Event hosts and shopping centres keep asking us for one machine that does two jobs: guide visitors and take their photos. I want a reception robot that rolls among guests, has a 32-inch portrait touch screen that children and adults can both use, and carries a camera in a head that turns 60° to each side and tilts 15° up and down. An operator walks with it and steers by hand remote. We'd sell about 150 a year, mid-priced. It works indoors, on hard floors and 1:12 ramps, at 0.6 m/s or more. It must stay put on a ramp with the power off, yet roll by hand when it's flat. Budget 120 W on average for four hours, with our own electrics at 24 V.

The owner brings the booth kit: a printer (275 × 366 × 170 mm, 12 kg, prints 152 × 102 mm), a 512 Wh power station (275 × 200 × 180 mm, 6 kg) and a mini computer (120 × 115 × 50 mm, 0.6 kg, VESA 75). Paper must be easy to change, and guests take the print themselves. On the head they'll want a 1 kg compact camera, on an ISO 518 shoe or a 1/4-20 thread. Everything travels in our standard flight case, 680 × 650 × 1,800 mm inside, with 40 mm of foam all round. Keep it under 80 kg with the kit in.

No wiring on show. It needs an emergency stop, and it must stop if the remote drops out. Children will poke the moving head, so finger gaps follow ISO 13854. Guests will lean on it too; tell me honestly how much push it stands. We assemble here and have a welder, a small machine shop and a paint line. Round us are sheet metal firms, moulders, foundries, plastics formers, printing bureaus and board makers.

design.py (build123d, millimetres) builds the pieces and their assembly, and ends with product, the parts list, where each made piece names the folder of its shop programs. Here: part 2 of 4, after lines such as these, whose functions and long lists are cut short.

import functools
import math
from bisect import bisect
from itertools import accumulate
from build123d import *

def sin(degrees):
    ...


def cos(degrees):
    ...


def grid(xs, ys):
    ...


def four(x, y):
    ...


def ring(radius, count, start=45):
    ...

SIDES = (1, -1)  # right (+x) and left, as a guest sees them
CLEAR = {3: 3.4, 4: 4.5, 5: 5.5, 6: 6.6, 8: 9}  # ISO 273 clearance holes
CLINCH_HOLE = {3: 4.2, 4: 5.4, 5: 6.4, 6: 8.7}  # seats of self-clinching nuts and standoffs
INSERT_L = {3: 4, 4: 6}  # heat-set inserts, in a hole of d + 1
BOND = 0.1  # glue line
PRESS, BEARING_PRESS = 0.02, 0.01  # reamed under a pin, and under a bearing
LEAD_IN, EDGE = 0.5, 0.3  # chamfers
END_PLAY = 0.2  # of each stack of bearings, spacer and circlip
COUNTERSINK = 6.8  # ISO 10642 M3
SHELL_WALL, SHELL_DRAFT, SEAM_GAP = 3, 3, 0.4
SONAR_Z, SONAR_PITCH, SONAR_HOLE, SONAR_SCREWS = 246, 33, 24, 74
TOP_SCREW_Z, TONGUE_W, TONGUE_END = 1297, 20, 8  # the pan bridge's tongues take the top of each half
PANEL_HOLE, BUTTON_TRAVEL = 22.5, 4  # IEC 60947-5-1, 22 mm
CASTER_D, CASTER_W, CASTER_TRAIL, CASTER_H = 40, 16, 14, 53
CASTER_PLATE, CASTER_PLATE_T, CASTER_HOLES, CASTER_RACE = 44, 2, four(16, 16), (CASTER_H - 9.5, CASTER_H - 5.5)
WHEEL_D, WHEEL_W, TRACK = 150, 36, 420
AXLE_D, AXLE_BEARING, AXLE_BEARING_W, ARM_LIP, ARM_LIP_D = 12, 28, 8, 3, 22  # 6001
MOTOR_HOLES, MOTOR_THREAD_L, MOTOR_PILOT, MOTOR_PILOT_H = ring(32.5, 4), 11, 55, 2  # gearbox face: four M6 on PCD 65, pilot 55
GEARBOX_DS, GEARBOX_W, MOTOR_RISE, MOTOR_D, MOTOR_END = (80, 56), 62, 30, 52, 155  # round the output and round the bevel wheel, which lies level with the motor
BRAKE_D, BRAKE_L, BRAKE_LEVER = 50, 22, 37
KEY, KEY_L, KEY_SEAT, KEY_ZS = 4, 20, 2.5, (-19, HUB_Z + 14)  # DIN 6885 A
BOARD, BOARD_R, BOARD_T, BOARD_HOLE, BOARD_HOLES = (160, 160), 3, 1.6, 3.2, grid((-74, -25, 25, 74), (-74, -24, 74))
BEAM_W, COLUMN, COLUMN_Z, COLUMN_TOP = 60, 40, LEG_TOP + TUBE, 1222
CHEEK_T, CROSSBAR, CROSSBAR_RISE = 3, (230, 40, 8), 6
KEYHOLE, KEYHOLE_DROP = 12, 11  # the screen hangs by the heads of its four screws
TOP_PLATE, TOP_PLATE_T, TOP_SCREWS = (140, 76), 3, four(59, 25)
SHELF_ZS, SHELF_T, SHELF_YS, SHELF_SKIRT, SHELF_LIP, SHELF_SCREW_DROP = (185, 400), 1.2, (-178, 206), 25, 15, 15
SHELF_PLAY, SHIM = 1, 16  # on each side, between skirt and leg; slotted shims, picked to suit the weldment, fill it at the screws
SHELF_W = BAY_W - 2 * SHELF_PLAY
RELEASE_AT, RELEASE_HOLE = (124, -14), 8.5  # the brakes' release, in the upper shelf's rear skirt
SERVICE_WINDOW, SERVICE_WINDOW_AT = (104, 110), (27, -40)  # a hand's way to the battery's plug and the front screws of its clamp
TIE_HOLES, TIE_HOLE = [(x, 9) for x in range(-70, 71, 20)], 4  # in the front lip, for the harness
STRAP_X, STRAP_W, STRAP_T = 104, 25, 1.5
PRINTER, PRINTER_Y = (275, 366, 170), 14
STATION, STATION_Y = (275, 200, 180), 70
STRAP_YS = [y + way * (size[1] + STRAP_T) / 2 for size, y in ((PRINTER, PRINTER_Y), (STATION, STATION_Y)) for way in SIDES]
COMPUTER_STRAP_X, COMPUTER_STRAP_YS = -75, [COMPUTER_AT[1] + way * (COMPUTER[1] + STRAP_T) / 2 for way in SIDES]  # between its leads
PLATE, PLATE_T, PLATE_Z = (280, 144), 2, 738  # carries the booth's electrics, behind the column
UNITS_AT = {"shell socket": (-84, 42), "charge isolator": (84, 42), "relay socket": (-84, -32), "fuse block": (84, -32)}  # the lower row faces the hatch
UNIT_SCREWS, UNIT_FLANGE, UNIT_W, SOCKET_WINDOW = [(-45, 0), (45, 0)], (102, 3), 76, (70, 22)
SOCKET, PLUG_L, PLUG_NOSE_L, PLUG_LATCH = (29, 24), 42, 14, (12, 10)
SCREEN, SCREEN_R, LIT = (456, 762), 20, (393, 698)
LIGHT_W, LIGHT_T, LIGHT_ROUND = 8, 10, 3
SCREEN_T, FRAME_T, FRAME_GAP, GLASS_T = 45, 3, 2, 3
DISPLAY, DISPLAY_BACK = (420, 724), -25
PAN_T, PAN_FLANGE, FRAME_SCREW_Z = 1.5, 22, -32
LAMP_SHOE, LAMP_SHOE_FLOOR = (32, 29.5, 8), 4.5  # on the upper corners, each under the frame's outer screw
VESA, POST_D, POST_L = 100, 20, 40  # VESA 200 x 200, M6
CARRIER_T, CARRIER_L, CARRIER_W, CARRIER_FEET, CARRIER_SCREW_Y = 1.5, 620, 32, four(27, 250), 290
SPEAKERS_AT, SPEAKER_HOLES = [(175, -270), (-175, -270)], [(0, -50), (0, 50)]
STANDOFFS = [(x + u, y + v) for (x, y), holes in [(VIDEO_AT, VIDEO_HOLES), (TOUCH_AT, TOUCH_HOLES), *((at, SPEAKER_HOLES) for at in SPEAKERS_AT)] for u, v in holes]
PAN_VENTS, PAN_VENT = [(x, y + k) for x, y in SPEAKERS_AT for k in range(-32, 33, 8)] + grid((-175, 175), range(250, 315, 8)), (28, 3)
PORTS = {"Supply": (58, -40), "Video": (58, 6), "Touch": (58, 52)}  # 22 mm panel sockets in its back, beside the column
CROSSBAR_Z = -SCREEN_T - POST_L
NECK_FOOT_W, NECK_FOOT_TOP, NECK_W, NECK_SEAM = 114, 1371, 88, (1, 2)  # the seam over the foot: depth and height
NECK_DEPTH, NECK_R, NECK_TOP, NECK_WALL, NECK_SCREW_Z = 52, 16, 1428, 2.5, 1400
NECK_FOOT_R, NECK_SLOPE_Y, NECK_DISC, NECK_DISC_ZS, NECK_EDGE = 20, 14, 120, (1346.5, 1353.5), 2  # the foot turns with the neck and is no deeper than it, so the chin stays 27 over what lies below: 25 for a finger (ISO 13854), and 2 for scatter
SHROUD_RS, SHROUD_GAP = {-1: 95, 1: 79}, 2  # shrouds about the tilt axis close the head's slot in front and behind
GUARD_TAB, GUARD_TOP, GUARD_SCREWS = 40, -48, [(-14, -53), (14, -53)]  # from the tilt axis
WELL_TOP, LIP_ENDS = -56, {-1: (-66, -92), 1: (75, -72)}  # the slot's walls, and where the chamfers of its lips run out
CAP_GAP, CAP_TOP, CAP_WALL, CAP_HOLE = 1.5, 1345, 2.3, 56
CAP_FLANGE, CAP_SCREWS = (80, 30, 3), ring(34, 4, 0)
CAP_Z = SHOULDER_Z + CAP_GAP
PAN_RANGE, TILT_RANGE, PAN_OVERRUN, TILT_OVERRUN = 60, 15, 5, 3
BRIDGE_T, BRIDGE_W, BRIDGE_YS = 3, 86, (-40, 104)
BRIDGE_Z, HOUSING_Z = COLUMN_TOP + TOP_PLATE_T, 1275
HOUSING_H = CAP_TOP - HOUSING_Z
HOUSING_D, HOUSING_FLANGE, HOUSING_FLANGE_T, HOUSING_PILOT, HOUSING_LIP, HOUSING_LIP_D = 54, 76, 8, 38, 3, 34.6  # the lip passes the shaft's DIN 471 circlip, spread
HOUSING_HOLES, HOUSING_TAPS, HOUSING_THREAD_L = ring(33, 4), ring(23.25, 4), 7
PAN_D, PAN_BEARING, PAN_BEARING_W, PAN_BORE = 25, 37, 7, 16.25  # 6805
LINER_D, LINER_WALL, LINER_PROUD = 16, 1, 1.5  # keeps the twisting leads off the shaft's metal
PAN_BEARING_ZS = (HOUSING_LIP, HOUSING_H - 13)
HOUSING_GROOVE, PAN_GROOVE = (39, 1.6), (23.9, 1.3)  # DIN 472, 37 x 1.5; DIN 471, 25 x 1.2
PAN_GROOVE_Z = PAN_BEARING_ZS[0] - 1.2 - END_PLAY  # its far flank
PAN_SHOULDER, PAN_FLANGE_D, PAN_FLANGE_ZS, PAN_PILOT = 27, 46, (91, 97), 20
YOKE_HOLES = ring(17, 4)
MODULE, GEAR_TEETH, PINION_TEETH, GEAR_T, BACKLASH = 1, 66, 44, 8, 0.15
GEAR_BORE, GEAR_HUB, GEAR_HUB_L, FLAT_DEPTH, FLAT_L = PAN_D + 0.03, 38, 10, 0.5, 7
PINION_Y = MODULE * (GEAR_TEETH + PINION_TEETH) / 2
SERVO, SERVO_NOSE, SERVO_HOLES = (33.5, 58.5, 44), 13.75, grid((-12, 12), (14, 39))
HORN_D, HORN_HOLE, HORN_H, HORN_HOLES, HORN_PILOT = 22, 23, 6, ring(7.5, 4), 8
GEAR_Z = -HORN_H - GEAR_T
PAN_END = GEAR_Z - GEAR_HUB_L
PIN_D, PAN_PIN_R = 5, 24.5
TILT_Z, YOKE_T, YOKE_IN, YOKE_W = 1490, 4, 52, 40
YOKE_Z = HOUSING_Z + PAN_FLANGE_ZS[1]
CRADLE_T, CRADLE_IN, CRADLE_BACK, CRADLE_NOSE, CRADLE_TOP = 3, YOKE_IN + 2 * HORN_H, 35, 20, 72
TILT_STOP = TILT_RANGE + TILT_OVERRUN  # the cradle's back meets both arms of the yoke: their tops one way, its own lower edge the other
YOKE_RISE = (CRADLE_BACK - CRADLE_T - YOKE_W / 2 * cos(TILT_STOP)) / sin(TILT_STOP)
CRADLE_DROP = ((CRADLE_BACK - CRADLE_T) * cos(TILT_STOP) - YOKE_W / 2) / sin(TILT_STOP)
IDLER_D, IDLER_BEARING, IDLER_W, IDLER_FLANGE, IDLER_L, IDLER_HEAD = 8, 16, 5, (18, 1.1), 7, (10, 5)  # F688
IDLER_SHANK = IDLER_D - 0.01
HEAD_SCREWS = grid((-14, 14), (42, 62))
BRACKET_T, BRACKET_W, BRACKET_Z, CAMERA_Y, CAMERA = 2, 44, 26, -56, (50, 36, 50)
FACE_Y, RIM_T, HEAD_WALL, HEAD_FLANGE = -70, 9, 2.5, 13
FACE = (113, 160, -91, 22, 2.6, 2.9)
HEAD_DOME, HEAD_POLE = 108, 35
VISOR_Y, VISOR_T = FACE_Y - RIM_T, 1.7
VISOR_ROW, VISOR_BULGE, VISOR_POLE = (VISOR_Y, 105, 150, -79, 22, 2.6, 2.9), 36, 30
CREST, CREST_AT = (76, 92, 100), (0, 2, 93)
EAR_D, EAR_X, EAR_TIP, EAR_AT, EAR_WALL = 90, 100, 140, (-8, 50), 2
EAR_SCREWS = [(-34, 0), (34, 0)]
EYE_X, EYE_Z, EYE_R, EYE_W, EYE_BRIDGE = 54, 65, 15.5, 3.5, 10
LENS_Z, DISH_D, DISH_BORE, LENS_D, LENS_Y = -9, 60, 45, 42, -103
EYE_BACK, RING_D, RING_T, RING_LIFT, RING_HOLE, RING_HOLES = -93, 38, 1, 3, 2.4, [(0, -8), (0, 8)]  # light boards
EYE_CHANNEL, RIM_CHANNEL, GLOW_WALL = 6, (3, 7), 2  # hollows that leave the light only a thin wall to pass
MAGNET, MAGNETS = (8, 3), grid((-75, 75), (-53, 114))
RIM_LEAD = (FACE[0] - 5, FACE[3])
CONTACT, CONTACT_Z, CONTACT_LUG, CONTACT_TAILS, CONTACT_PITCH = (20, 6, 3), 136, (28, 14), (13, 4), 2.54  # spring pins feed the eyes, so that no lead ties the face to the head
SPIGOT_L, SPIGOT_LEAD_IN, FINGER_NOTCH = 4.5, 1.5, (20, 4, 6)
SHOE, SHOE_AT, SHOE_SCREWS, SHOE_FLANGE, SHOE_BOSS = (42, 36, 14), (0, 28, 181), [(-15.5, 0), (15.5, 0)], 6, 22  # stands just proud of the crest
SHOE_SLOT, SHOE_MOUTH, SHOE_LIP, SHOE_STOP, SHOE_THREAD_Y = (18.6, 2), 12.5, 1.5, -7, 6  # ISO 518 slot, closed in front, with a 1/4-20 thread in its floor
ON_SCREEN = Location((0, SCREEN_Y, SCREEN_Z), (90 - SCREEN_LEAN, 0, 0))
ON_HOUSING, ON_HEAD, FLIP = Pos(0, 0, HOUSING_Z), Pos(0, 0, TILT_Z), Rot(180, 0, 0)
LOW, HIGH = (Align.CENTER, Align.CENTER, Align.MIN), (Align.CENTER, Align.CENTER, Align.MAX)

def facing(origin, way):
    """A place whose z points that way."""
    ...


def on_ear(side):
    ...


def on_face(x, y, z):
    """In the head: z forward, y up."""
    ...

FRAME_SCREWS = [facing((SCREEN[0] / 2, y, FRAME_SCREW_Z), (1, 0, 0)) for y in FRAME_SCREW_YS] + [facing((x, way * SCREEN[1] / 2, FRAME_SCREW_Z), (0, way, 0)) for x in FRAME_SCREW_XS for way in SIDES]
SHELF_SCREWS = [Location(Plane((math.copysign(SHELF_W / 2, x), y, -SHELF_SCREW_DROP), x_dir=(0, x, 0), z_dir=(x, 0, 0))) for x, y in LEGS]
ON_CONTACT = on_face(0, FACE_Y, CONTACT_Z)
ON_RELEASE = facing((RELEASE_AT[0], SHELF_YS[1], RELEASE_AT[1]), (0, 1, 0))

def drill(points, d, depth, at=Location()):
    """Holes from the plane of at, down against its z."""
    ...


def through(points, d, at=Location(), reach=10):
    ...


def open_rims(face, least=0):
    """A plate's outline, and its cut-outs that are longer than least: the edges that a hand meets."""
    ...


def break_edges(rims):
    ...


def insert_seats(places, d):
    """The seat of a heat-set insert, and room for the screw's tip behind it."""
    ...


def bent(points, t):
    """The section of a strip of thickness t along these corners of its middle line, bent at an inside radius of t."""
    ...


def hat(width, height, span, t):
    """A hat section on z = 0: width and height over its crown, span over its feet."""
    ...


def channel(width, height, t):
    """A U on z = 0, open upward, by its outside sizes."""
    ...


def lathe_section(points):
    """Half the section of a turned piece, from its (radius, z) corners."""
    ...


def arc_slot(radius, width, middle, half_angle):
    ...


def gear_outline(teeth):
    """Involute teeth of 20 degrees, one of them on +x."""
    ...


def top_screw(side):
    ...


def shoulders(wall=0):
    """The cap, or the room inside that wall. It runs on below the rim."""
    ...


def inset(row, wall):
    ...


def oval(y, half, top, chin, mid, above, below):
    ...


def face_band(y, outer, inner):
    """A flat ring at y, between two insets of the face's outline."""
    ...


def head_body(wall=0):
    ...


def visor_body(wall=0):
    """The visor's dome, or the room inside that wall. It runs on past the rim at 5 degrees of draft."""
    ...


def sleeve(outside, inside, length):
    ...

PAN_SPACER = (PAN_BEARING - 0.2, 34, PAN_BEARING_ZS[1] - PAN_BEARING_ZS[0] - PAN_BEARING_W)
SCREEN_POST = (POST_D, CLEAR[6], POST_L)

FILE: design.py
def make_cheek():
    """Lies on the column's side, x to the back and y up: gusset at the foot, arms for the crossbars."""
    behind = lambda y: tuple((ON_SCREEN * Pos(0, y, CROSSBAR_Z - CROSSBAR[2])).position)[1:]
    reach = VESA + CROSSBAR[1] / 2
    with BuildPart() as cheek:
        with BuildSketch():
            Polygon((-26, COLUMN_Z), (26, COLUMN_Z), (10, 730), (10, 1130), (-20, 1130), behind(CROSSBAR_RISE + reach), behind(CROSSBAR_RISE - reach), (-26, 730), align=None)
            with BuildSketch(mode=Mode.SUBTRACT) as window:
                Polygon((-32, 780), (-32, 1075), (-66, 1050), (-108, 870), align=None)
                fillet(window.vertices(), 8)
        extrude(amount=CHEEK_T)
    return cheek.part


def make_crossbar():
    """Its screws' heads pass the keyholes, and their shanks drop into the slots."""
    with BuildPart() as bar:
        with BuildSketch():
            with Locations((0, CROSSBAR_RISE)):
                Rectangle(*CROSSBAR[:2])
            with Locations(*grid((-VESA, VESA), (KEYHOLE_DROP,))):
                Circle(KEYHOLE / 2, mode=Mode.SUBTRACT)
            with Locations(*grid((-VESA, VESA), (KEYHOLE_DROP / 2,))):
                SlotCenterToCenter(KEYHOLE_DROP, CLEAR[6], rotation=90, mode=Mode.SUBTRACT)
        extrude(amount=-CROSSBAR[2])
    return bar.part


PLATE_NUTS = [(x + u, y + v) for x, y in UNITS_AT.values() for u, v in UNIT_SCREWS]


def make_electrics_plate():
    with BuildPart() as plate:
        with BuildSketch():
            RectangleRounded(*PLATE, 10)
            with Locations(UNITS_AT["shell socket"]):
                RectangleRounded(*SOCKET_WINDOW, 3, mode=Mode.SUBTRACT)
        extrude(amount=-PLATE_T)
        through(PLATE_NUTS, CLINCH_HOLE[4])
        through([(0, 0)], 5)  # for the earth stud
    return plate.part


def make_top_plate():
    with BuildPart() as plate:
        with BuildSketch():
            RectangleRounded(*TOP_PLATE, 6)
        extrude(amount=TOP_PLATE_T)
        through(TOP_SCREWS, CLEAR[5])
    return plate.part


def make_shelf():
    """Its top at z = 0; skirts down at the sides and the back, a stop up at the front."""
    (front, rear), t = SHELF_YS, SHELF_T
    with BuildPart() as shelf:
        extrude(Pos(0, (front + rear) / 2) * FLIP * (Plane.XZ * channel(SHELF_W, SHELF_SKIRT, t)), (rear - front) / 2 - 2 * t - 1, both=True)
        extrude(Plane.YZ * bent([(front + t / 2, SHELF_LIP), (front + t / 2, -t / 2), (rear - t / 2, -t / 2), (rear - t / 2, -SHELF_SKIRT)], t), SHELF_W / 2 - 2 * t - 1, both=True)
        with BuildSketch():
            with Locations(*grid((-STRAP_X, STRAP_X), STRAP_YS), *grid((COMPUTER_STRAP_X,), COMPUTER_STRAP_YS)):
                Rectangle(STRAP_W + 1, STRAP_T + 1)
            with Locations(SERVICE_WINDOW_AT):
                RectangleRounded(*SERVICE_WINDOW, 8)
        extrude(amount=-t, mode=Mode.SUBTRACT)
        through(TIE_HOLES, TIE_HOLE, Location(Plane.XZ.offset(-front)), 2 * t)
        drill(SHELF_SCREWS, CLINCH_HOLE[5], t)
        drill([ON_RELEASE], RELEASE_HOLE, t)
    return shelf.part


# ======== Screen unit


def screen_outline(less):
    with BuildSketch() as outline:
        RectangleRounded(SCREEN[0] - 2 * less, SCREEN[1] - 2 * less, SCREEN_R - less)
    return outline.sketch


def make_edge_light():
    with BuildPart() as light:
        extrude(screen_outline(0), -LIGHT_T)
        fillet(light.edges().group_by(Axis.Z)[-1], LIGHT_ROUND)
        extrude(screen_outline(LIGHT_W), -LIGHT_T, mode=Mode.SUBTRACT)
    return light.part


def make_screen_frame():
    """The right half; the left is the same, turned round."""
    with BuildPart() as frame:
        extrude(Pos(0, 0, -LIGHT_T) * screen_outline(0), LIGHT_T - SCREEN_T)
        extrude(screen_outline(FRAME_T), -SCREEN_T, mode=Mode.SUBTRACT)
        split(bisect_by=Plane.YZ.offset(FRAME_GAP / 2))
        with Locations(*FRAME_SCREWS):
            CounterSinkHole(CLEAR[3] / 2, COUNTERSINK / 2, FRAME_T + 1, 90)
    return frame.part


def screen_pan_blank():
    width, height = (size - 2 * FRAME_T for size in SCREEN)
    corner = SCREEN_R - FRAME_T
    with BuildPart() as pan:
        extrude(screen_outline(FRAME_T + 2 * PAN_T + 0.5), PAN_T)
        extrude(Plane.XZ * channel(width, PAN_FLANGE, PAN_T), height / 2 - corner, both=True)
        extrude(Plane.YZ * channel(height, PAN_FLANGE, PAN_T), width / 2 - corner, both=True)
        with BuildSketch():
            with Locations(*PAN_VENTS):
                SlotOverall(*PAN_VENT)
        extrude(amount=PAN_T, mode=Mode.SUBTRACT)
        through(PORTS.values(), PANEL_HOLE)
        through(four(VESA, VESA), CLEAR[6])
        through(four(VESA, CARRIER_SCREW_Y), CLEAR[4])
        through(STANDOFFS, CLINCH_HOLE[3])
        drill([Rot(0, 0, turn) * screw for turn in (0, 180) for screw in FRAME_SCREWS], CLINCH_HOLE[3], FRAME_T + PAN_T, Pos(0, 0, SCREEN_T))
    return pan.part


def make_screen_pan():
    """Its vents are broken on the back; the frame covers the flanges' edges, and the sockets their holes."""
    with BuildPart() as pan:
        add(screen_pan_blank())
        break_edges(open_rims(pan.faces().sort_by(Axis.Z)[0], PANEL_HOLE + 1)[1:])
    return pan.part


CARRIER_H = SCREEN_T - PAN_T + DISPLAY_BACK


def make_display_carrier():
    with BuildPart() as carrier:
        extrude(Plane.XZ * hat(CARRIER_W, CARRIER_H, 70, CARRIER_T), CARRIER_L / 2, both=True)
        through(CARRIER_FEET, CLEAR[4])
        drill([(0, way * VESA, CARRIER_H) for way in SIDES], CLINCH_HOLE[6], CARRIER_T)
        drill([(0, way * CARRIER_SCREW_Y, CARRIER_H) for way in SIDES], CLINCH_HOLE[4], CARRIER_T)
    return carrier.part


def make_screen_post():
    return sleeve(*SCREEN_POST)


# ======== Neck


def on_tongue(side):
    """On the outer face of the bridge's front (-1) or rear (1) tongue, at its screw."""
    return Pos(0, 0, -BRIDGE_Z) * top_screw(side) * Pos(0, 0, -SHELL_WALL - 0.1)


def make_pan_bridge():
    height, (front, rear) = HOUSING_Z - BRIDGE_Z, BRIDGE_YS
    tongues = []
    for side in (-1, 1):
        middle = Plane(on_tongue(side) * Pos(0, 0, -BRIDGE_T / 2))
        drop = (height - BRIDGE_T / 2 - middle.origin.Z) / middle.y_dir.Z
        tongues += [tuple(middle.from_local_coords((0, v, 0)))[1:] for v in (TONGUE_END, drop)[::-side]]
    with BuildPart() as bridge:
        extrude(Plane.YZ * bent(tongues, BRIDGE_T), TONGUE_W / 2, both=True)
        drill([on_tongue(side) for side in SIDES], CLINCH_HOLE[4], BRIDGE_T)
        extrude(Pos(0, (front + rear) / 2) * (Plane.XZ * hat(BRIDGE_W, height, TOP_PLATE[0], BRIDGE_T)), (rear - front) / 2, both=True)
        top = Pos(0, 0, height)
        drill([(0, 0)], HOUSING_PILOT + 0.3, BRIDGE_T, top)
        extrude(top * arc_slot(PAN_PIN_R, PIN_D + 0.8, 270, PAN_RANGE + PAN_OVERRUN), -BRIDGE_T, mode=Mode.SUBTRACT)
        drill(HOUSING_HOLES, CLEAR[4], BRIDGE_T, top)
        drill([(0, PINION_Y)], HORN_HOLE, BRIDGE_T, top)
        drill(SERVO_HOLES, CLEAR[3], BRIDGE_T, top * Pos(0, PINION_Y))
        through(TOP_SCREWS, CLINCH_HOLE[5])
    return bridge.part


HOUSING_PILOT_L = 2.5
HOUSING_GROOVE_Z = PAN_BEARING_ZS[1] + PAN_BEARING_W + END_PLAY


def make_pan_housing():
    seat, lip, pilot, body, flange = (d / 2 for d in (PAN_BEARING, HOUSING_LIP_D, HOUSING_PILOT, HOUSING_D, HOUSING_FLANGE))
    with BuildPart() as housing:
        revolve(lathe_section([(lip, -HOUSING_PILOT_L), (pilot - LEAD_IN, -HOUSING_PILOT_L), (pilot, LEAD_IN - HOUSING_PILOT_L), (pilot, 0), (flange, 0), (flange, HOUSING_FLANGE_T), (body, HOUSING_FLANGE_T),
                               (body, HOUSING_H - LEAD_IN), (body - LEAD_IN, HOUSING_H), (seat + LEAD_IN, HOUSING_H), (seat, HOUSING_H - LEAD_IN), (seat, HOUSING_LIP), (lip, HOUSING_LIP)]))
        drill([(0, 0, HOUSING_GROOVE_Z + HOUSING_GROOVE[1])], *HOUSING_GROOVE)
        through(HOUSING_HOLES, 4)
        drill(HOUSING_TAPS, 3, HOUSING_THREAD_L, Pos(0, 0, HOUSING_H))
        drill(HOUSING_TAPS, 2.5, HOUSING_THREAD_L + 2, Pos(0, 0, HOUSING_H))
    return housing.part


def make_pan_spacer():
    return sleeve(*PAN_SPACER)


PAN_SHOULDER_Z, PAN_TOP, SET_SCREW_Z = PAN_BEARING_ZS[1] + PAN_BEARING_W, PAN_FLANGE_ZS[1] + 2.5, GEAR_Z - GEAR_HUB_L / 2


def make_pan_shaft():
    r, bore, (low, high) = PAN_D / 2, PAN_BORE / 2, PAN_FLANGE_ZS
    with BuildPart() as shaft:
        revolve(lathe_section([(bore, PAN_END + LEAD_IN), (bore + LEAD_IN, PAN_END), (r - LEAD_IN, PAN_END), (r, PAN_END + LEAD_IN), (r, PAN_SHOULDER_Z), (PAN_SHOULDER / 2, PAN_SHOULDER_Z), (PAN_SHOULDER / 2, low), (PAN_FLANGE_D / 2, low),
                               (PAN_FLANGE_D / 2, high), (PAN_PILOT / 2, high), (PAN_PILOT / 2, PAN_TOP - LEAD_IN), (PAN_PILOT / 2 - LEAD_IN, PAN_TOP), (bore + LEAD_IN, PAN_TOP), (bore, PAN_TOP - LEAD_IN)]))
        with BuildSketch(Plane.XY.offset(PAN_GROOVE_Z)):
            Circle(PAN_D)
            Circle(PAN_GROOVE[0] / 2, mode=Mode.SUBTRACT)
        extrude(amount=PAN_GROOVE[1], mode=Mode.SUBTRACT)
        with Locations((0, -r, SET_SCREW_Z)):  # flat for the gear's set screw
            Box(PAN_D, 2 * FLAT_DEPTH, FLAT_L, mode=Mode.SUBTRACT)
        drill(YOKE_HOLES, 4, high - low, Pos(0, 0, high))
    return shaft.part


LINER_L = PAN_TOP - PAN_END + 2 * LINER_PROUD


def make_shaft_liner():
    with BuildPart() as liner:
        Cylinder(LINER_D / 2, LINER_L, align=LOW)
        through([(0, 0)], LINER_D - 2 * LINER_WALL, reach=LINER_L)
    return liner.part


def make_pan_gear():
    with BuildPart() as gear:
        extrude(gear_outline(GEAR_TEETH), GEAR_T)
        Cylinder(GEAR_HUB / 2, GEAR_HUB_L, align=HIGH)
        through([(0, 0)], GEAR_BORE, reach=20)
        chamfer([e for e in gear.edges().filter_by(GeomType.CIRCLE).group_by(Axis.Z)[-1] if e.is_closed], LEAD_IN)
        through([(0, -PAN_PIN_R)], PIN_D - PRESS, Pos(0, 0, GEAR_T / 2), GEAR_T / 2)
        drill([facing((0, -GEAR_HUB / 2, -GEAR_HUB_L / 2), (0, -1, 0))], 5, GEAR_HUB / 2)
    return gear.part


PINION_SPIGOT = (HORN_PILOT - 0.05, 1.5)


def make_pan_pinion():
    with BuildPart() as pinion:
        extrude(gear_outline(PINION_TEETH), GEAR_T)
        Cylinder(PINION_SPIGOT[0] / 2, PINION_SPIGOT[1], align=HIGH)
        chamfer(pinion.edges().group_by(Axis.Z)[0], LEAD_IN)
        through(HORN_HOLES, CLEAR[3])
    return pinion.part


def make_shoulder_cap():
    with BuildPart() as cap:
        add(shoulders())
        split(bisect_by=Plane.XY.offset(CAP_Z))
        add(shoulders(CAP_WALL), mode=Mode.SUBTRACT)
        through([(0, 0, CAP_TOP)], CAP_HOLE)
        through(CAP_SCREWS, CLEAR[4], Pos(0, 0, CAP_TOP))
    return cap.part


def make_cap_flange():
    """Lies on the pan housing; the shoulder cap hangs under it."""
    outside, inside, t = CAP_FLANGE
    with BuildPart() as flange:
        Cylinder(outside / 2, t, align=LOW)
        through([(0, 0)], inside)
        through(HOUSING_TAPS, CLEAR[3])
        through(CAP_SCREWS, 4)
    return flange.part


NECK_SCREWS = [facing((way * (YOKE_IN / 2 + YOKE_T + 6), 0, NECK_SCREW_Z), (way, 0, 0)) for way in SIDES]


def slot_lip(side):
    """Where the head's slot ends in front (-1) or behind (1): its radius, and its angle from the vertical."""
    radius = SHROUD_RS[side] + SHROUD_GAP
    return radius, TILT_STOP + math.degrees(math.asin((NECK_DEPTH / 2 + 1) / radius))


def swung(side, radius, angle):
    return side * radius * sin(angle), -radius * cos(angle)


def sector(side, outside, inside, angle):
    """About the tilt axis, from the vertical to that angle."""
    with BuildSketch(Plane.YZ) as section:
        with BuildLine():
            arcs = [ThreePointArc(*[swung(side, radius, a) for a in (0, angle / 2, angle)]) for radius in (outside, inside)]
            for end in (0, 1):
                Line(arcs[0] @ end, arcs[1] @ end)
        make_face()
    return section.sketch


def shroud(side, wall=NECK_WALL):
    """It still passes the slot's lip at the end of the nod."""
    return sector(side, SHROUD_RS[side], SHROUD_RS[side] - wall, slot_lip(side)[1] + TILT_RANGE + 2)


GUARD_SEATS = [on_face(x, -NECK_DEPTH / 2, z) for x, z in GUARD_SCREWS]


def make_neck_guard():
    """The front shroud; it goes in through the face, and is screwed to the sleeve's lug."""
    with BuildPart() as guard:
        extrude(shroud(-1), NECK_W / 2, both=True)
        with BuildPart():  # the tab, and a rib from it to the shroud
            with Locations((0, -NECK_DEPTH / 2, GUARD_TOP)):
                Box(GUARD_TAB, NECK_WALL, SHROUD_RS[-1], align=(Align.CENTER, Align.MAX, Align.MAX))
            with Locations((0, -NECK_DEPTH / 2, NECK_TOP - TILT_Z)):
                Box(NECK_WALL, SHROUD_RS[-1], SHROUD_RS[-1], align=(Align.CENTER, Align.MAX, Align.MAX))
            Cylinder(SHROUD_RS[-1] - 1, NECK_W, rotation=(0, 90, 0), mode=Mode.INTERSECT)
        with BuildSketch():
            RectangleRounded(NECK_W + 0.6, NECK_DEPTH, NECK_R)
            Rectangle(2 * NECK_W, NECK_DEPTH - NECK_R)
        extrude(amount=-2 * SHROUD_RS[-1], mode=Mode.SUBTRACT)
        through(GUARD_SEATS, RING_HOLE, reach=NECK_WALL + 1)
    return guard.part


def neck_outline(less=0):
    with BuildSketch() as outline:
        RectangleRounded(NECK_W - 2 * less, NECK_DEPTH - 2 * less, NECK_R - less)
    return outline.sketch


def neck_foot(less=0):
    """Its shoulders fall to the front, as the head's underside does at the end of a nod."""
    slope = Plane((0, NECK_SLOPE_Y, NECK_FOOT_TOP), z_dir=(0, -sin(TILT_STOP), cos(TILT_STOP)))
    with BuildPart() as foot:
        with BuildSketch(Plane.XY.offset(NECK_DISC_ZS[0])):
            RectangleRounded(NECK_FOOT_W - 2 * less, NECK_DEPTH - 2 * less, NECK_FOOT_R - less)
        extrude(amount=NECK_FOOT_TOP - less - NECK_DISC_ZS[0])
        split(bisect_by=slope.offset(-less), keep=Keep.BOTTOM)
    return foot.part


def make_neck_sleeve():
    """From below: a disc that covers the cap's flange, the foot, the seam, the neck and the rear shroud."""
    (low, high), (seam_depth, seam_h), wall = NECK_DISC_ZS, NECK_SEAM, NECK_WALL
    with BuildPart() as neck:
        with Locations((0, 0, low)):
            Cylinder(NECK_DISC / 2, high - low, align=LOW)
        fillet(neck.edges().group_by(Axis.Z)[-1], NECK_EDGE)
        add(neck_foot())
        extrude(Pos(0, 0, high) * neck_outline(), NECK_FOOT_TOP - high)
        extrude(Pos(0, 0, NECK_FOOT_TOP) * neck_outline(seam_depth), seam_h)
        extrude(Pos(0, 0, NECK_TOP) * neck_outline(), NECK_FOOT_TOP + seam_h - NECK_TOP)
        extrude(ON_HEAD * shroud(1), NECK_W / 2, both=True)
        drill([(0, 0, high - wall)], NECK_DISC - 2 * wall, high - low)
        add(neck_foot(wall), mode=Mode.SUBTRACT)
        extrude(Pos(0, 0, low) * neck_outline(wall), NECK_TOP - low, mode=Mode.SUBTRACT)
        with Locations(*[screw * Pos(0, 0, -6) for screw in NECK_SCREWS]):  # pads that lie on the yoke's arms
            Box(18, 18, (NECK_W - YOKE_IN) / 2 - YOKE_T - 1, align=LOW)
        drill(NECK_SCREWS, CLEAR[4], 7)
        drill([screw * FLIP for screw in NECK_SCREWS], 8.2, 12)
        with Locations((0, -NECK_DEPTH / 2, NECK_TOP)):  # the guard's lug
            Box(GUARD_TAB, NECK_WALL, TILT_Z + GUARD_TOP - NECK_TOP, align=(Align.CENTER, Align.MIN, Align.MIN))
        with Locations(*[ON_HEAD * seat for seat in GUARD_SEATS]):
            Cylinder(3, 2 * NECK_WALL, align=HIGH)
        drill(GUARD_SEATS, 1.7, 2 * NECK_WALL, ON_HEAD)
    return neck.part


YOKE_H, YOKE_PILOT = TILT_Z - YOKE_Z, PAN_PILOT + 0.25
YOKE_SERVO_HOLES = [(x, YOKE_H - y) for x, y in SERVO_HOLES]


def make_yoke():
    right, left = (Location(Plane.YZ.offset(way * (YOKE_IN + YOKE_T) / 2)) for way in SIDES)
    with BuildPart() as yoke:
        extrude(Plane.XZ * channel(YOKE_IN + 2 * YOKE_T, YOKE_H + YOKE_RISE, YOKE_T), YOKE_W / 2, both=True)
        through([(0, 0)], YOKE_PILOT)
        through(YOKE_HOLES, CLEAR[4])
        through([(0, YOKE_H)], HORN_HOLE, right, YOKE_T)
        with Locations(*[right * Pos(*p, YOKE_T / 2) for p in YOKE_SERVO_HOLES]):
            CounterSinkHole(CLEAR[3] / 2, COUNTERSINK / 2, YOKE_T + 1, 90)
        through([(0, YOKE_H)], 4, left, YOKE_T)
        through([(0, NECK_SCREW_Z - YOKE_Z)], 4, Location(Plane.YZ), YOKE_IN)
    return yoke.part

def make_cradle():
    low, high, nose = -CRADLE_DROP, CRADLE_TOP, CRADLE_NOSE
    right, left = (Location(Plane.YZ.offset(way * (CRADLE_IN + CRADLE_T) / 2)) for way in SIDES)
    with BuildPart() as cradle:
        extrude(Pos(0, CRADLE_BACK, low) * Rot(0, 0, 180) * channel(CRADLE_IN + 2 * CRADLE_T, CRADLE_BACK + nose, CRADLE_T), high - low, dir=(0, 0, 1))
        with BuildSketch(Plane.YZ) as side:
            Polygon((-nose, low), (CRADLE_BACK, low), (CRADLE_BACK, high), (CRADLE_BACK - 20, high), (-nose, 24), align=None)
            fillet(side.vertices().group_by(Axis.X)[0], 14)
        extrude(amount=CRADLE_IN, both=True, mode=Mode.INTERSECT)
        through(HORN_HOLES, CLEAR[3], right, CRADLE_T)
        through([(0, 0)], IDLER_BEARING - BEARING_PRESS, left, CRADLE_T)
        through(HEAD_SCREWS, CLEAR[4], Location(Plane.XZ.offset(-CRADLE_BACK)), CRADLE_T)
    return cradle.part


def make_idler_pin():
    r, bore, (head, head_t) = IDLER_SHANK / 2, CLEAR[4] / 2, IDLER_HEAD
    with BuildPart() as pin:
        revolve(lathe_section([(bore, -head_t), (head / 2, -head_t), (head / 2, 0), (r, 0), (r, IDLER_L - EDGE), (r - EDGE, IDLER_L), (bore, IDLER_L)]))
    return pin.part


def make_camera_bracket():
    y, z = CRADLE_BACK - CRADLE_T - BRACKET_T / 2, BRACKET_Z + BRACKET_T / 2
    with BuildPart() as bracket:
        extrude(Plane.YZ * bent([(CAMERA_Y - 16, z), (y, z), (y, CRADLE_TOP)], BRACKET_T), BRACKET_W / 2, both=True)
        with BuildSketch(Plane.XY.offset(z)):
            with Locations((0, CAMERA_Y)):
                SlotOverall(16, 6.8, rotation=90)  # for the 1/4-20 tripod screw
        extrude(amount=BRACKET_T, both=True, mode=Mode.SUBTRACT)
        through(HEAD_SCREWS, CLEAR[4], Location(Plane.XZ.offset(-y)), BRACKET_T)
    return bracket.part


# ======== Head

HEAD_INSERTS = [on_face(x, CRADLE_BACK, z) for x, z in HEAD_SCREWS]
SHOE_INSERTS = [Pos(*SHOE_AT) * Pos(*p) for p in SHOE_SCREWS]


def ring_seat():
    """Two posts for a light board, on z = 0."""
    with BuildPart() as posts:
        with Locations(*RING_HOLES):
            Cylinder(2.75, RING_LIFT, align=LOW)
    return posts.part


def crest(wall=0):
    x, y, z = (size - wall for size in CREST)
    return Pos(*CREST_AT) * Solid.make_sphere(1).rotate(Axis.Y, 90).transform_geometry(Matrix([[x, 0, 0, 0], [0, y, 0, 0], [0, 0, z, 0]]))


def contact_lug(more=0):
    """Hangs from the brow, across the face's joint."""
    width, height = CONTACT_LUG
    with BuildPart() as lug:
        with BuildSketch(Plane(ON_CONTACT)):
            with Locations((0, height / 2)):
                RectangleRounded(width + 2 * more, 2 * (height + more), 5)
        extrude(amount=RIM_T + 3, both=True)
    return lug.part


def contact_seat(place):
    """A pocket for one half of the face's contact, and a window for its leads."""
    for size, depth in (((CONTACT[0] + 2 * BOND, CONTACT[1] + 2 * BOND), CONTACT[2]), (CONTACT_TAILS, RIM_T)):
        with BuildSketch(Plane(place), mode=Mode.PRIVATE) as outline:
            SlotOverall(*size)
        extrude(outline.sketch, -depth, mode=Mode.SUBTRACT)


def make_head_shell():
    reach = 130
    with BuildPart() as head:
        add(head_body())
        add(crest())
        with Locations((0, FACE_Y - 25, CREST_AT[2])):
            Box(200, 50, 200, mode=Mode.SUBTRACT)
        with BuildPart(mode=Mode.SUBTRACT):  # the room inside, less what stands in it
            add(head_body(HEAD_WALL))
            with Locations(*[on_ear(side) * Pos(0, 0, -3) for side in SIDES]):
                Cylinder(EAR_D / 2 + 3, 30, align=LOW, mode=Mode.SUBTRACT)
            with BuildSketch(Plane.XZ.offset(-CRADLE_BACK)):
                with Locations(*HEAD_SCREWS):
                    Circle(6)
                with Locations(*[(x, 52) for x in sorted({x for x, _ in HEAD_SCREWS})]):
                    Rectangle(2.5, 90)
                with Locations(*[(0, z) for z in sorted({z for _, z in HEAD_SCREWS})]):
                    Rectangle(60, 2.5)
            extrude(amount=-HEAD_DOME, mode=Mode.SUBTRACT)
            with Locations((0, 0, WELL_TOP)):  # walls round the neck's slot
                Box(NECK_W + 3 + 2 * HEAD_WALL, reach + 2, 50, align=HIGH, mode=Mode.SUBTRACT)
        with BuildPart(mode=Mode.SUBTRACT):  # the crest's hollow, under a pad for the shoe
            add(crest(HEAD_WALL))
            with Locations((0, FACE_Y + 2 * HEAD_WALL + 1, SHOE_AT[2] - 8)):
                Box(reach, 200, 70, align=(Align.CENTER, Align.MIN, Align.MAX), mode=Mode.INTERSECT)
        with BuildPart(mode=Mode.SUBTRACT):  # the face opening, between the lugs of the magnets and the contact
            extrude(Face(oval(*inset((FACE_Y - 1, *FACE), HEAD_FLANGE))), 8, dir=(0, 1, 0))
            loft([Face(oval(*inset((FACE_Y + depth, *FACE), HEAD_FLANGE - SPIGOT_LEAD_IN + depth))) for depth in (-0.5, SPIGOT_LEAD_IN + 0.5)])
            through(MAGNETS, 16, on_face(0, FACE_Y, 0))
            add(contact_lug(), mode=Mode.SUBTRACT)
        contact_seat(ON_CONTACT)
        extrude(face_band(FACE_Y, 1.7, 7.3), 2, dir=(0, 1, 0), mode=Mode.SUBTRACT)  # channel of the rim's light strip
        drill(MAGNETS, MAGNET[0] + 0.2, MAGNET[1], on_face(0, FACE_Y, 0))
        drill([RIM_LEAD], 4, 7, on_face(0, FACE_Y, 0))
        with BuildSketch(Plane.YZ):  # the neck's way: its lips run close over the shrouds, and are chamfered so that they push a finger away
            front, rear = ([swung(side, *slot_lip(side)), LIP_ENDS[side], (LIP_ENDS[side][0], -100)] for side in (-1, 1))
            Polygon((0, 0), *front, *rear[::-1], align=None)
        extrude(amount=NECK_W / 2 + 1.5, both=True, mode=Mode.SUBTRACT)
        for side in SIDES:
            extrude(sector(side, slot_lip(side)[0], NECK_DEPTH, 60), NECK_W / 2 + 1.5, both=True, mode=Mode.SUBTRACT)
        for side in SIDES:
            drill([(0, 0, 30)], EAR_D + 0.6, 30, on_ear(side))
            add(on_ear(side) * ring_seat())
            drill(RING_HOLES, 1.7, 7, on_ear(side) * Pos(0, 0, RING_LIFT))
            through(EAR_SCREWS, CLEAR[3], on_ear(side), 4)
            with BuildSketch(Plane(on_ear(side))):  # for the board's plug
                RectangleRounded(20, 9, 1)
            extrude(amount=-4, mode=Mode.SUBTRACT)
        with Locations(Pos(*SHOE_AT) * Pos(0, (reach - SHOE[1]) / 2 - 1)):
            Box(reach, reach, 20, align=LOW, mode=Mode.SUBTRACT)
        insert_seats(HEAD_INSERTS + SHOE_INSERTS, 4)
    return head.part


def make_face_rim():
    """Glows from the strip behind it, and carries the visor."""
    with BuildPart() as rim:
        loft([Face(oval(*inset((y, *FACE), less))) for y, less in ((FACE_Y, 0), (FACE_Y - RIM_T / 2, 0.6), (VISOR_Y, 3))])
        with BuildPart(mode=Mode.SUBTRACT):
            extrude(Face(oval(*inset((VISOR_Y - 1, *FACE), HEAD_FLANGE + 3))), RIM_T + 2, dir=(0, 1, 0))
            through(MAGNETS, 15, on_face(0, FACE_Y, 0), 12)
            add(contact_lug(), mode=Mode.SUBTRACT)
        contact_seat(ON_CONTACT * FLIP)
        extrude(face_band(FACE_Y, *RIM_CHANNEL), RIM_T - GLOW_WALL - 0.5, dir=(0, -1, 0), mode=Mode.SUBTRACT)
        with BuildPart():  # spigot in the shell's opening
            steps = ((-1, 0), (SPIGOT_L - SPIGOT_LEAD_IN, 0), (SPIGOT_L, SPIGOT_LEAD_IN))
            loft([Face(oval(*inset((FACE_Y + depth, *FACE), HEAD_FLANGE + 0.4 + less))) for depth, less in steps], ruled=True)
            extrude(Face(oval(*inset((FACE_Y - 2, *FACE), HEAD_FLANGE + 2.7))), SPIGOT_L + 3, dir=(0, 1, 0), mode=Mode.SUBTRACT)
            through(MAGNETS, 21, on_face(0, FACE_Y, 0))
            add(contact_lug(2.5), mode=Mode.SUBTRACT)
        with Locations((0, FACE_Y, FACE[2])):  # a finger pulls the face off here
            Box(FINGER_NOTCH[0], FINGER_NOTCH[1], 2 * FINGER_NOTCH[2], align=(Align.CENTER, Align.MAX, Align.CENTER), mode=Mode.SUBTRACT)
        drill(MAGNETS, MAGNET[0] + 0.2, MAGNET[1], on_face(0, FACE_Y, 0) * Rot(0, 180, 0))
    return rim.part


def eye_arcs(width):
    """The two halves of an eye ring; the bridges between them hold the pupil."""
    return [arc_slot(EYE_R, width, middle, 90 - EYE_BRIDGE) for middle in (90, 270)]


def make_visor():
    with BuildPart() as visor:
        add(visor_body())
        split(bisect_by=Plane.XZ.offset(BOND - VISOR_Y))
        add(visor_body(VISOR_T), mode=Mode.SUBTRACT)
        drill([(0, LENS_Z)], DISH_D, VISOR_BULGE, on_face(0, VISOR_Y - VISOR_BULGE - 1, 0))
        for way in SIDES:
            for arc in eye_arcs(EYE_W):
                extrude(on_face(way * EYE_X, VISOR_Y - 1, EYE_Z) * arc, VISOR_BULGE, mode=Mode.SUBTRACT)
    return visor.part


def make_eye(way):
    """Bonded behind the visor; its two arcs fill the slots."""
    place = on_face(way * EYE_X, EYE_BACK, EYE_Z)
    with BuildPart() as eye:
        with Locations(place):
            Cylinder(RING_D / 2 + 2, 30, align=LOW)
        add(visor_body(VISOR_T + BOND), mode=Mode.INTERSECT)
        with BuildPart(mode=Mode.SUBTRACT):
            add(place * make_round(2 * EYE_R - EYE_CHANNEL, (2 * EYE_R + EYE_CHANNEL, -1, 30)))
            add(visor_body(VISOR_T + GLOW_WALL), mode=Mode.INTERSECT)
        with BuildPart():
            for arc in eye_arcs(EYE_W - 0.5):
                extrude(place * arc, 30)
            add(visor_body(), mode=Mode.INTERSECT)
        add(place * FLIP * ring_seat())
        drill(RING_HOLES, 1.7, 7, place * FLIP * Pos(0, 0, RING_LIFT))
    return eye.part


def make_lens_dish():
    place = on_face(0, LENS_Y + 3, LENS_Z)
    bore, lip = DISH_BORE / 2, DISH_D / 2 - 0.25
    with BuildPart() as dish:
        revolve(place * lathe_section([(bore, 0), (lip, 0), (lip, 20), (lip - 1.5, 20), (lip - 1.5, 6), (bore, 3)]), Axis((0, 0, LENS_Z), (0, 1, 0)))
        add(visor_body(), mode=Mode.INTERSECT)
        with BuildPart():  # the flange that is bonded behind the visor
            revolve(place * lathe_section([(lip - 1, 0), (lip + 3, 0), (lip + 3, 20), (lip - 1, 20)]), Axis((0, 0, LENS_Z), (0, 1, 0)))
            add(visor_body(VISOR_T + BOND), mode=Mode.INTERSECT)
    return dish.part


def ear_section(wall):
    radius, height, collar = EAR_D / 2 - wall, EAR_TIP - EAR_X - wall, 8
    with BuildSketch(Plane.XZ) as section:
        with BuildLine():
            crown = EllipticalCenterArc((0, collar), radius, height - collar, start_angle=0, arc_size=90)
            Polyline(crown @ 1, (0, 0), (radius, 0), crown @ 0)
        make_face()
    return section.sketch


def make_ear():
    with BuildPart() as ear:
        revolve(ear_section(0))
        with BuildPart(mode=Mode.SUBTRACT):
            revolve(ear_section(EAR_WALL))
            through(EAR_SCREWS, 9, reach=40)
        insert_seats([Pos(*p) * FLIP for p in EAR_SCREWS], 3)
    return ear.part


def make_ring_board():
    with BuildPart() as board:
        Cylinder(RING_D / 2, RING_T, align=LOW)
        through(RING_HOLES, RING_HOLE)
    return board.part


SHOE_FLOOR, SHOE_SLOT_R, SHOE_MOUTH_R = SHOE[2] - SHOE_LIP - SHOE_SLOT[1], 6, 3


def make_accessory_shoe():
    width, length, height = SHOE
    with BuildPart() as shoe:
        Box(width, length, SHOE_FLANGE, align=LOW)
        Box(SHOE_BOSS, length, height, align=LOW)
        for across, high, radius in ((*SHOE_SLOT, SHOE_SLOT_R), (SHOE_MOUTH, height, SHOE_MOUTH_R)):
            with BuildSketch(Plane.XY.offset(SHOE_FLOOR)):
                with Locations((0, SHOE_STOP + SHOE_SLOT_R - radius)):
                    RectangleRounded(across, length, radius, align=(Align.CENTER, Align.MIN))
            extrude(amount=high, mode=Mode.SUBTRACT)
        through(SHOE_SCREWS, CLEAR[4])
        through([(0, SHOE_THREAD_Y)], 6.35, reach=height)
    return shoe.part


# ======== Bought pieces: outer sizes and mounting faces only


def hexagon(across_flats):
    with BuildSketch() as sketch:
        RegularPolygon(across_flats / 2, 6, major_radius=False)
    return sketch.sketch


def headed(d, length, head, key, floor):
    """A screw with this head (radius, z) over a shank that points down, and a socket from its top to floor."""
    with BuildPart() as screw:
        revolve(lathe_section([(0, -length), (0.38 * d, -length), (d / 2, 0.12 * d - length), *head, (0, head[-1][1])]))
        extrude(Pos(0, 0, floor) * hexagon(key), d, mode=Mode.SUBTRACT)
    return screw.part


def make_cap_screw(d, length):
    head, key = {3: (5.5, 2.5), 4: (7, 3), 5: (8.5, 4), 6: (10, 5), 8: (13, 6)}[d]
    return headed(d, length, [(d / 2, 0), (head / 2, 0), (head / 2, 0.9 * d), (0.45 * head, d)], key, 0.45 * d)


def make_button_screw(d, length):
    head, key = 1.9 * d, {3: 2, 4: 2.5, 5: 3, 6.35: 4}[d]
    return headed(d, length, [(d / 2, 0), (head / 2, 0), (head / 2, 0.08 * d), (0.45 * head, 0.22 * d), (0.4 * d, 0.55 * d)], key, 0.2 * d)


def make_countersunk_screw(d, length):
    return headed(d, length, [(d / 2, -0.62 * d), (1.12 * d, 0)], 2, -0.44 * d)


def make_set_screw(d, length):
    return headed(d, length, [(d / 2, 0)], d / 2, -d / 2)


def make_tapping_screw():
    return headed(2.2, 6.5, [(1.1, 0), (2.1, 0), (2.1, 1), (1.4, 1.8)], 1.3, 0.8)


def make_hex_bolt(d, length):
    with BuildPart() as bolt:
        extrude(hexagon(10), 4)
        Cylinder(d / 2, length, align=HIGH)
    return bolt.part


def make_nut(d, across_flats, height):
    with BuildPart() as nut:
        extrude(hexagon(across_flats), height)
        through([(0, 0)], d)
    return nut.part


def make_nylon_insert_nut(d):
    across_flats, height = {4: (7, 3.2), 6: (10, 5.2)}[d]
    with BuildPart() as nut:
        add(make_nut(d, across_flats, height))
        add(make_round(d, (0.9 * across_flats, height, height + 1.8)))
    return nut.part


def make_round(bore, *steps):
    """A washer, ring, bush or pin: (diameter, z from, z to) for each step."""
    with BuildPart() as part:
        for d, low, high in steps:
            with Locations((0, 0, low)):
                Cylinder(d / 2, high - low, align=LOW)
        if bore:
            through([(0, 0)], bore, reach=100)
    return part.part


def make_insert(d):
    return make_round(d, (d + 1, -INSERT_L[d], 0))


def make_clinch_nut(d):
    body, height = {3: (6.3, 1.5), 4: (7.9, 2), 5: (8.7, 2), 6: (11, 4)}[d]
    return make_round(d, (CLINCH_HOLE[d], -0.9, 0), (body, 0, height))


def make_clip(bore, outside, t, gap, lug=0):
    """lug: how far the eyes for the pliers stand out from the groove of a shaft (+) or a bore (-)."""
    with BuildPart() as clip:
        add(make_round(bore, (outside, 0, t)))
        if lug:
            groove = bore if lug > 0 else outside
            with BuildPart():
                add(make_round(min(groove, groove + 2 * lug), (max(groove, groove + 2 * lug), 0, t)))
                Box(outside, gap + 2 * abs(lug), 2 * t, align=(Align.MIN, Align.CENTER, Align.CENTER), mode=Mode.INTERSECT)
        Box(outside, gap, 2 * t, align=(Align.MIN, Align.CENTER, Align.CENTER), mode=Mode.SUBTRACT)
    return clip.part


def make_key():
    with BuildPart() as key:
        with BuildSketch(Plane.YZ):
            SlotOverall(KEY_L, KEY, rotation=90)
        extrude(amount=KEY)
    return key.part


def keyed_bore(reach):
    through([(0, 0)], AXLE_D, reach=reach)
    Box(AXLE_D / 2 + 1.8, KEY, 2 * reach, align=(Align.MIN, Align.CENTER, Align.CENTER), mode=Mode.SUBTRACT)


def on_motor(side, along=0):
    """On the motor's axis in the right (1) or left (-1) arm's frame: z toward its tail, x up."""
    return Location(Plane((along, -side * MOTOR_RISE, -GEARBOX_W / 2), x_dir=(0, -side, 0), z_dir=(1, 0, 0)))


def make_gear_motor(side):
    """A bevel stage, and a helical one down to the hollow output: the wheel can turn it. Its face on z = 0, motor and encoder along x."""
    bevel_wheel = (0, -side * MOTOR_RISE)
    large, small = (d / 2 for d in GEARBOX_DS)
    lean = math.degrees(math.asin((large - small) / MOTOR_RISE))
    flank = [(radius * cos(lean), y - side * radius * sin(lean)) for radius, y in ((large, 0), (small, bevel_wheel[1]))]
    with BuildPart() as motor:
        with BuildSketch():
            Circle(large)
            with Locations(bevel_wheel):
                Circle(small)
            Polygon(*[(way * x, y) for way in SIDES for x, y in flank[::-way * side]], align=None)
        extrude(amount=-GEARBOX_W)
        Cylinder(MOTOR_PILOT / 2 - 0.02, MOTOR_PILOT_H, align=LOW)
        with Locations(on_motor(side)):
            Cylinder(MOTOR_D / 2, MOTOR_END - 25, align=LOW)
            Cylinder(MOTOR_D / 2 - 4, MOTOR_END, align=LOW)
        through([(0, 0)], 20.1, reach=GEARBOX_W)
        drill([(0, 0, -8)], 30.1, GEARBOX_W - 16)
        drill([(*bevel_wheel, 1 - GEARBOX_W)], 24, 1)  # the cap of the bevel wheel's bearing
        drill(MOTOR_HOLES, 6, MOTOR_THREAD_L)
    return motor.part


def make_motor_brake():
    """On the motor's tail, with the lever of its hand release."""
    with BuildPart() as brake:
        Cylinder(BRAKE_D / 2, BRAKE_L, align=LOW)
        with Locations((0, 0, BRAKE_L - 6)):
            Box(BRAKE_LEVER, 8, 3, align=(Align.MIN, Align.CENTER, Align.MIN))
    return brake.part


def make_motor_output():
    with BuildPart() as output:
        add(make_round(0, (20, 1 - GEARBOX_W, -1), (30, 8.05 - GEARBOX_W, -8.05)))
        keyed_bore(GEARBOX_W)
    return output.part


def make_wheel_hub():
    with BuildPart() as hub:
        revolve(lathe_section([(0, 0), (15, 0), (17, 13), (54, 14), (56, 0), (62, 0), (62, WHEEL_W), (56, WHEEL_W), (54, 22), (17, 23), (15, WHEEL_W - 6), (0, WHEEL_W - 6)]))
        through(ring(36, 6), 22, reach=WHEEL_W)
        keyed_bore(WHEEL_W)
    return hub.part


def make_tyre():
    with BuildPart() as tyre:
        Cylinder(WHEEL_D / 2, WHEEL_W, align=LOW)
        fillet(tyre.edges().filter_by(GeomType.CIRCLE), 6)
        through([(0, 0)], 124, reach=WHEEL_W)
    return tyre.part


def make_caster_plate():
    low, high = CASTER_RACE
    with BuildPart() as plate:
        with BuildSketch(Plane.XY.offset(CASTER_H)):
            RectangleRounded(CASTER_PLATE, CASTER_PLATE, 5)
        extrude(amount=-CASTER_PLATE_T)
        add(make_round(0, (30, high, CASTER_H), (8, low, high), (14, low - 1.5, low)))
        through(CASTER_HOLES, CLEAR[5], Pos(0, 0, CASTER_H))
    return plate.part


def make_caster_fork():
    axle, low, high = (-CASTER_TRAIL, CASTER_D / 2), CASTER_RACE[0] + 0.05, CASTER_RACE[1] - 0.05
    with BuildPart() as fork:
        add(make_round(8.1, (31, low, high)))
        with BuildSketch(Plane.YZ):
            Polygon((axle[0] - 6, axle[1]), (axle[0] + 5, axle[1] - 3), (11, low + 1.5), (-11, low + 1.5), align=None)
            with Locations(axle):
                Circle(6)
        extrude(amount=CASTER_W / 2 + 2.2, both=True)
        Box(CASTER_W + 0.4, 60, low, align=LOW, mode=Mode.SUBTRACT)
        through([(0, 0, low)], 8.1)
        with Locations(facing((0, *axle), (1, 0, 0))):
            Cylinder(2.5, CASTER_W + 6)
    return fork.part


def make_caster_wheel():
    with BuildPart() as wheel:
        Cylinder(CASTER_D / 2, CASTER_W)
        fillet(wheel.edges().filter_by(GeomType.CIRCLE), 3)
        through([(0, 0)], 5.1)
    return wheel.part


def make_case(size, radius, holes=(), d=4):
    """A bought unit in a plain case on z = 0, with tapped holes underneath."""
    with BuildPart() as case:
        with BuildSketch():
            RectangleRounded(*size[:2], radius)
        extrude(amount=size[2])
        if holes:
            drill(holes, d, 7, FLIP)
    return case.part


def make_flanged_case(depth, height):
    """A bought unit with an ear at each end."""
    with BuildPart() as case:
        add(make_case((UNIT_FLANGE[0], depth, UNIT_FLANGE[1]), 4))
        add(make_case((UNIT_W, depth, height), 4))
        through(UNIT_SCREWS, CLEAR[4])
    return case.part


def make_shim():
    """Its slot opens toward -y."""
    with BuildPart() as shim:
        with BuildSketch():
            RectangleRounded(SHIM, SHIM, 2)
            with Locations((0, -SHIM / 2)):
                SlotCenterToCenter(SHIM, CLEAR[5], rotation=90, mode=Mode.SUBTRACT)
        extrude(amount=SHELF_PLAY)
    return shim.part


def make_shell_socket():
    with BuildPart() as socket:
        add(make_flanged_case(*SOCKET))
        extrude(Pos(0, 0, SOCKET[1]) * plug_nose(0.1), -PLUG_NOSE_L - 0.5, mode=Mode.SUBTRACT)
        with Locations((0, SOCKET[0] / 2, SOCKET[1] - PLUG_LATCH[1] + 3)):  # the latch's catch
            Box(PLUG_LATCH[0], 2, 2, align=LOW)
    return socket.part


def plug_nose(play=0):
    """One corner is cut off, so that it fits one way only."""
    with BuildSketch() as nose:
        Rectangle(*[size + 2 * play for size in SOCKET_WINDOW])
        chamfer(nose.vertices().sort_by(Axis((0, 0, 0), (1, 1, 0)))[-1], 4)
    return nose.sketch


def make_shell_plug():
    with BuildPart() as plug:
        add(make_case((UNIT_W, SOCKET[0], PLUG_L), 4))
        extrude(plug_nose(), -PLUG_NOSE_L)
        with BuildSketch(Plane.YZ):  # latch
            with Locations((SOCKET[0] / 2, -PLUG_LATCH[1])):
                Polygon((1.1, 0), (2.6, 0), (2.6, 28), (0, 28), (0, 24), (1.1, 24), (1.1, 2.8), (0.4, 2.8), align=None)
        extrude(amount=PLUG_LATCH[0] / 2, both=True)
    return plug.part


def make_lamp_shoe():
    """Its screw on the origin; a lip hooks over the frame's rear edge."""
    (width, length, height), rear = LAMP_SHOE, SCREEN_T + FRAME_SCREW_Z + 1.5
    with BuildPart() as shoe:
        with Locations((0, rear, 0)):
            Box(width, length, height, align=(Align.CENTER, Align.MAX, Align.MIN))
            Box(width, 1.45, 3, align=(Align.CENTER, Align.MAX, Align.MAX))
        with Locations((0, rear, LAMP_SHOE_FLOOR)):
            for across, high in (SHOE_SLOT, (SHOE_MOUTH, height)):
                Box(across, length - 5, high, align=(Align.CENTER, Align.MAX, Align.MIN), mode=Mode.SUBTRACT)
        with Locations((0, 0, LAMP_SHOE_FLOOR)):
            CounterSinkHole(CLEAR[3] / 2, COUNTERSINK / 2, height, 90)
    return shoe.part


def make_printer():
    with BuildPart() as printer:
        add(make_case(PRINTER, 12))
        with Locations((0, PRINTER[1] / 2, 38)):  # the mouth that the prints leave by
            Box(165, 30, 10, mode=Mode.SUBTRACT)
    return printer.part


def make_power_station():
    with BuildPart() as station:
        add(make_case(STATION, 20))
        with Locations((0, STATION[1] / 2, STATION[2] - 35)):  # grip
            Box(110, 40, 28, mode=Mode.SUBTRACT)
    return station.part


def make_strap(length, height):
    """Round a unit and its shelf, from front to back."""
    with BuildPart() as strap:
        with BuildSketch(Plane.YZ):
            with Locations((0, (height - SHELF_T) / 2)):
                RectangleRounded(length + 2 * STRAP_T, height + SHELF_T + 2 * STRAP_T, STRAP_T)
                Rectangle(length, height + SHELF_T, mode=Mode.SUBTRACT)
        extrude(amount=STRAP_W / 2, both=True)
        with Locations((0, length / 2 + STRAP_T + 3, height / 2)):  # cam buckle, toward the hatch
            Box(STRAP_W + 6, 6, 40)
    return strap.part


def make_module(size, holes, parts):
    """A bought board on z = 0, with its parts as one block."""
    with BuildPart() as module:
        Box(*size, BOARD_T, align=LOW)
        Box(*parts, align=LOW)
        through(holes, 3.2)
    return module.part


def make_speaker():
    with BuildPart() as speaker:
        Box(14, 112, BOARD_T, align=LOW)
        with BuildSketch(Plane.XY.offset(-6)):
            RectangleRounded(36, 84, 5)
        extrude(amount=16)
        with BuildSketch(Plane.XY.offset(-6)):
            SlotOverall(72, 28, rotation=90)
        extrude(amount=2, mode=Mode.SUBTRACT)
        through(SPEAKER_HOLES, 3.2)
    return speaker.part


def make_touch_glass():
    with BuildPart() as glass:
        extrude(screen_outline(LIGHT_W + 1), -GLASS_T)
    return glass.part


DISPLAY_HOLES = [(way * VESA + x, y) for way in SIDES for x, y in CARRIER_FEET]


def make_display_case():
    with BuildPart() as case:
        extrude(Pos(0, 0, -GLASS_T) * screen_outline(LIGHT_W + 1), -2)
        with Locations((0, 0, -GLASS_T)):
            Box(*DISPLAY, -GLASS_T - DISPLAY_BACK, align=HIGH)
            Box(LIT[0] + 2.4, LIT[1] + 2.4, 3, align=HIGH, mode=Mode.SUBTRACT)
        drill(DISPLAY_HOLES, 4, 7, Pos(0, 0, DISPLAY_BACK) * FLIP)
    return case.part


def make_display_panel():
    with BuildPart() as panel:
        with Locations((0, 0, -GLASS_T - 3)):
            Box(*LIT, 2.5, align=LOW)
    return panel.part


def make_edge_strip():
    with BuildPart() as strip:
        extrude(screen_outline(FRAME_T + 0.3), -1.6)
        extrude(screen_outline(LIGHT_W + 0.3), -1.6, mode=Mode.SUBTRACT)
    return strip.part


def make_rim_strip():
    with BuildPart() as strip:
        extrude(face_band(FACE_Y + 0.4, 2, 7), 1.6, dir=(0, 1, 0))
    return strip.part


def make_servo():
    """Its output face on z = 0, the case along +y."""
    with BuildPart() as servo:
        with BuildSketch():
            with Locations((0, SERVO[1] / 2 - SERVO_NOSE)):
                RectangleRounded(*SERVO[:2], 3)
        extrude(amount=-SERVO[2])
        drill([(0, 0)], 10.1, 10)
        drill(SERVO_HOLES, 3, 7)
    return servo.part


def make_servo_horn():
    with BuildPart() as horn:
        add(make_round(0, (10, -10, 0.2), (HORN_D, 0.2, HORN_H)))
        drill([(0, 0, HORN_H)], HORN_PILOT, 2)
        drill(HORN_HOLES, 3, HORN_H - 0.2, Pos(0, 0, HORN_H))
    return horn.part


def make_camera():
    front = CAMERA_Y - CAMERA[1] / 2
    with BuildPart() as camera:
        with BuildSketch(Plane.XZ.offset(-front)):
            with Locations((0, LENS_Z)):
                RectangleRounded(CAMERA[0], CAMERA[2], 5)
        extrude(amount=-CAMERA[1])
        with Locations((0, CAMERA_Y, BRACKET_Z)):
            Box(24, 24, 14, align=HIGH)
        add(on_face(0, front, LENS_Z) * make_round(0, (LENS_D, 0, front - LENS_Y)))
        drill([(0, 0)], LENS_D - 7, 1.5, on_face(0, LENS_Y, LENS_Z))
        drill([(0, 0)], 20.6, 5, on_face(0, LENS_Y, LENS_Z))
        drill([(0, 0)], 22, 2.3, on_face(0, LENS_Y + 2.7, LENS_Z))  # the glass sits behind a lip
        drill([(0, CAMERA_Y, BRACKET_Z)], 6.35, 7)
    return camera.part


def make_lens():
    with BuildPart() as lens:
        with BuildSketch(Plane.XZ):
            with BuildLine():
                crown = RadiusArc((0, 4), (11, 2), 31)
                Polyline(crown @ 1, (11, 0), (0, 0), crown @ 0)
            make_face()
        revolve()
    return lens.part


SONAR_PAD = -SHELL_WALL - 0.4


def make_sonar():
    with BuildPart() as sonar:
        with Locations((0, 0, -7)):
            Box(SONAR_SCREWS + 12, 30, 14, align=HIGH)
        for way in SIDES:
            add(Pos(way * SONAR_PITCH / 2, 0) * make_round(0, (SONAR_HOLE - 1, -7, -0.5)))
            add(Pos(way * SONAR_SCREWS / 2, 0) * make_round(0, (7, -7, SONAR_PAD)))
            drill([(way * SONAR_PITCH / 2, 0, 0)], SONAR_HOLE - 4, 1.5)
            drill([(way * SONAR_SCREWS / 2, 0, SONAR_PAD)], 3, 8)
    return sonar.part
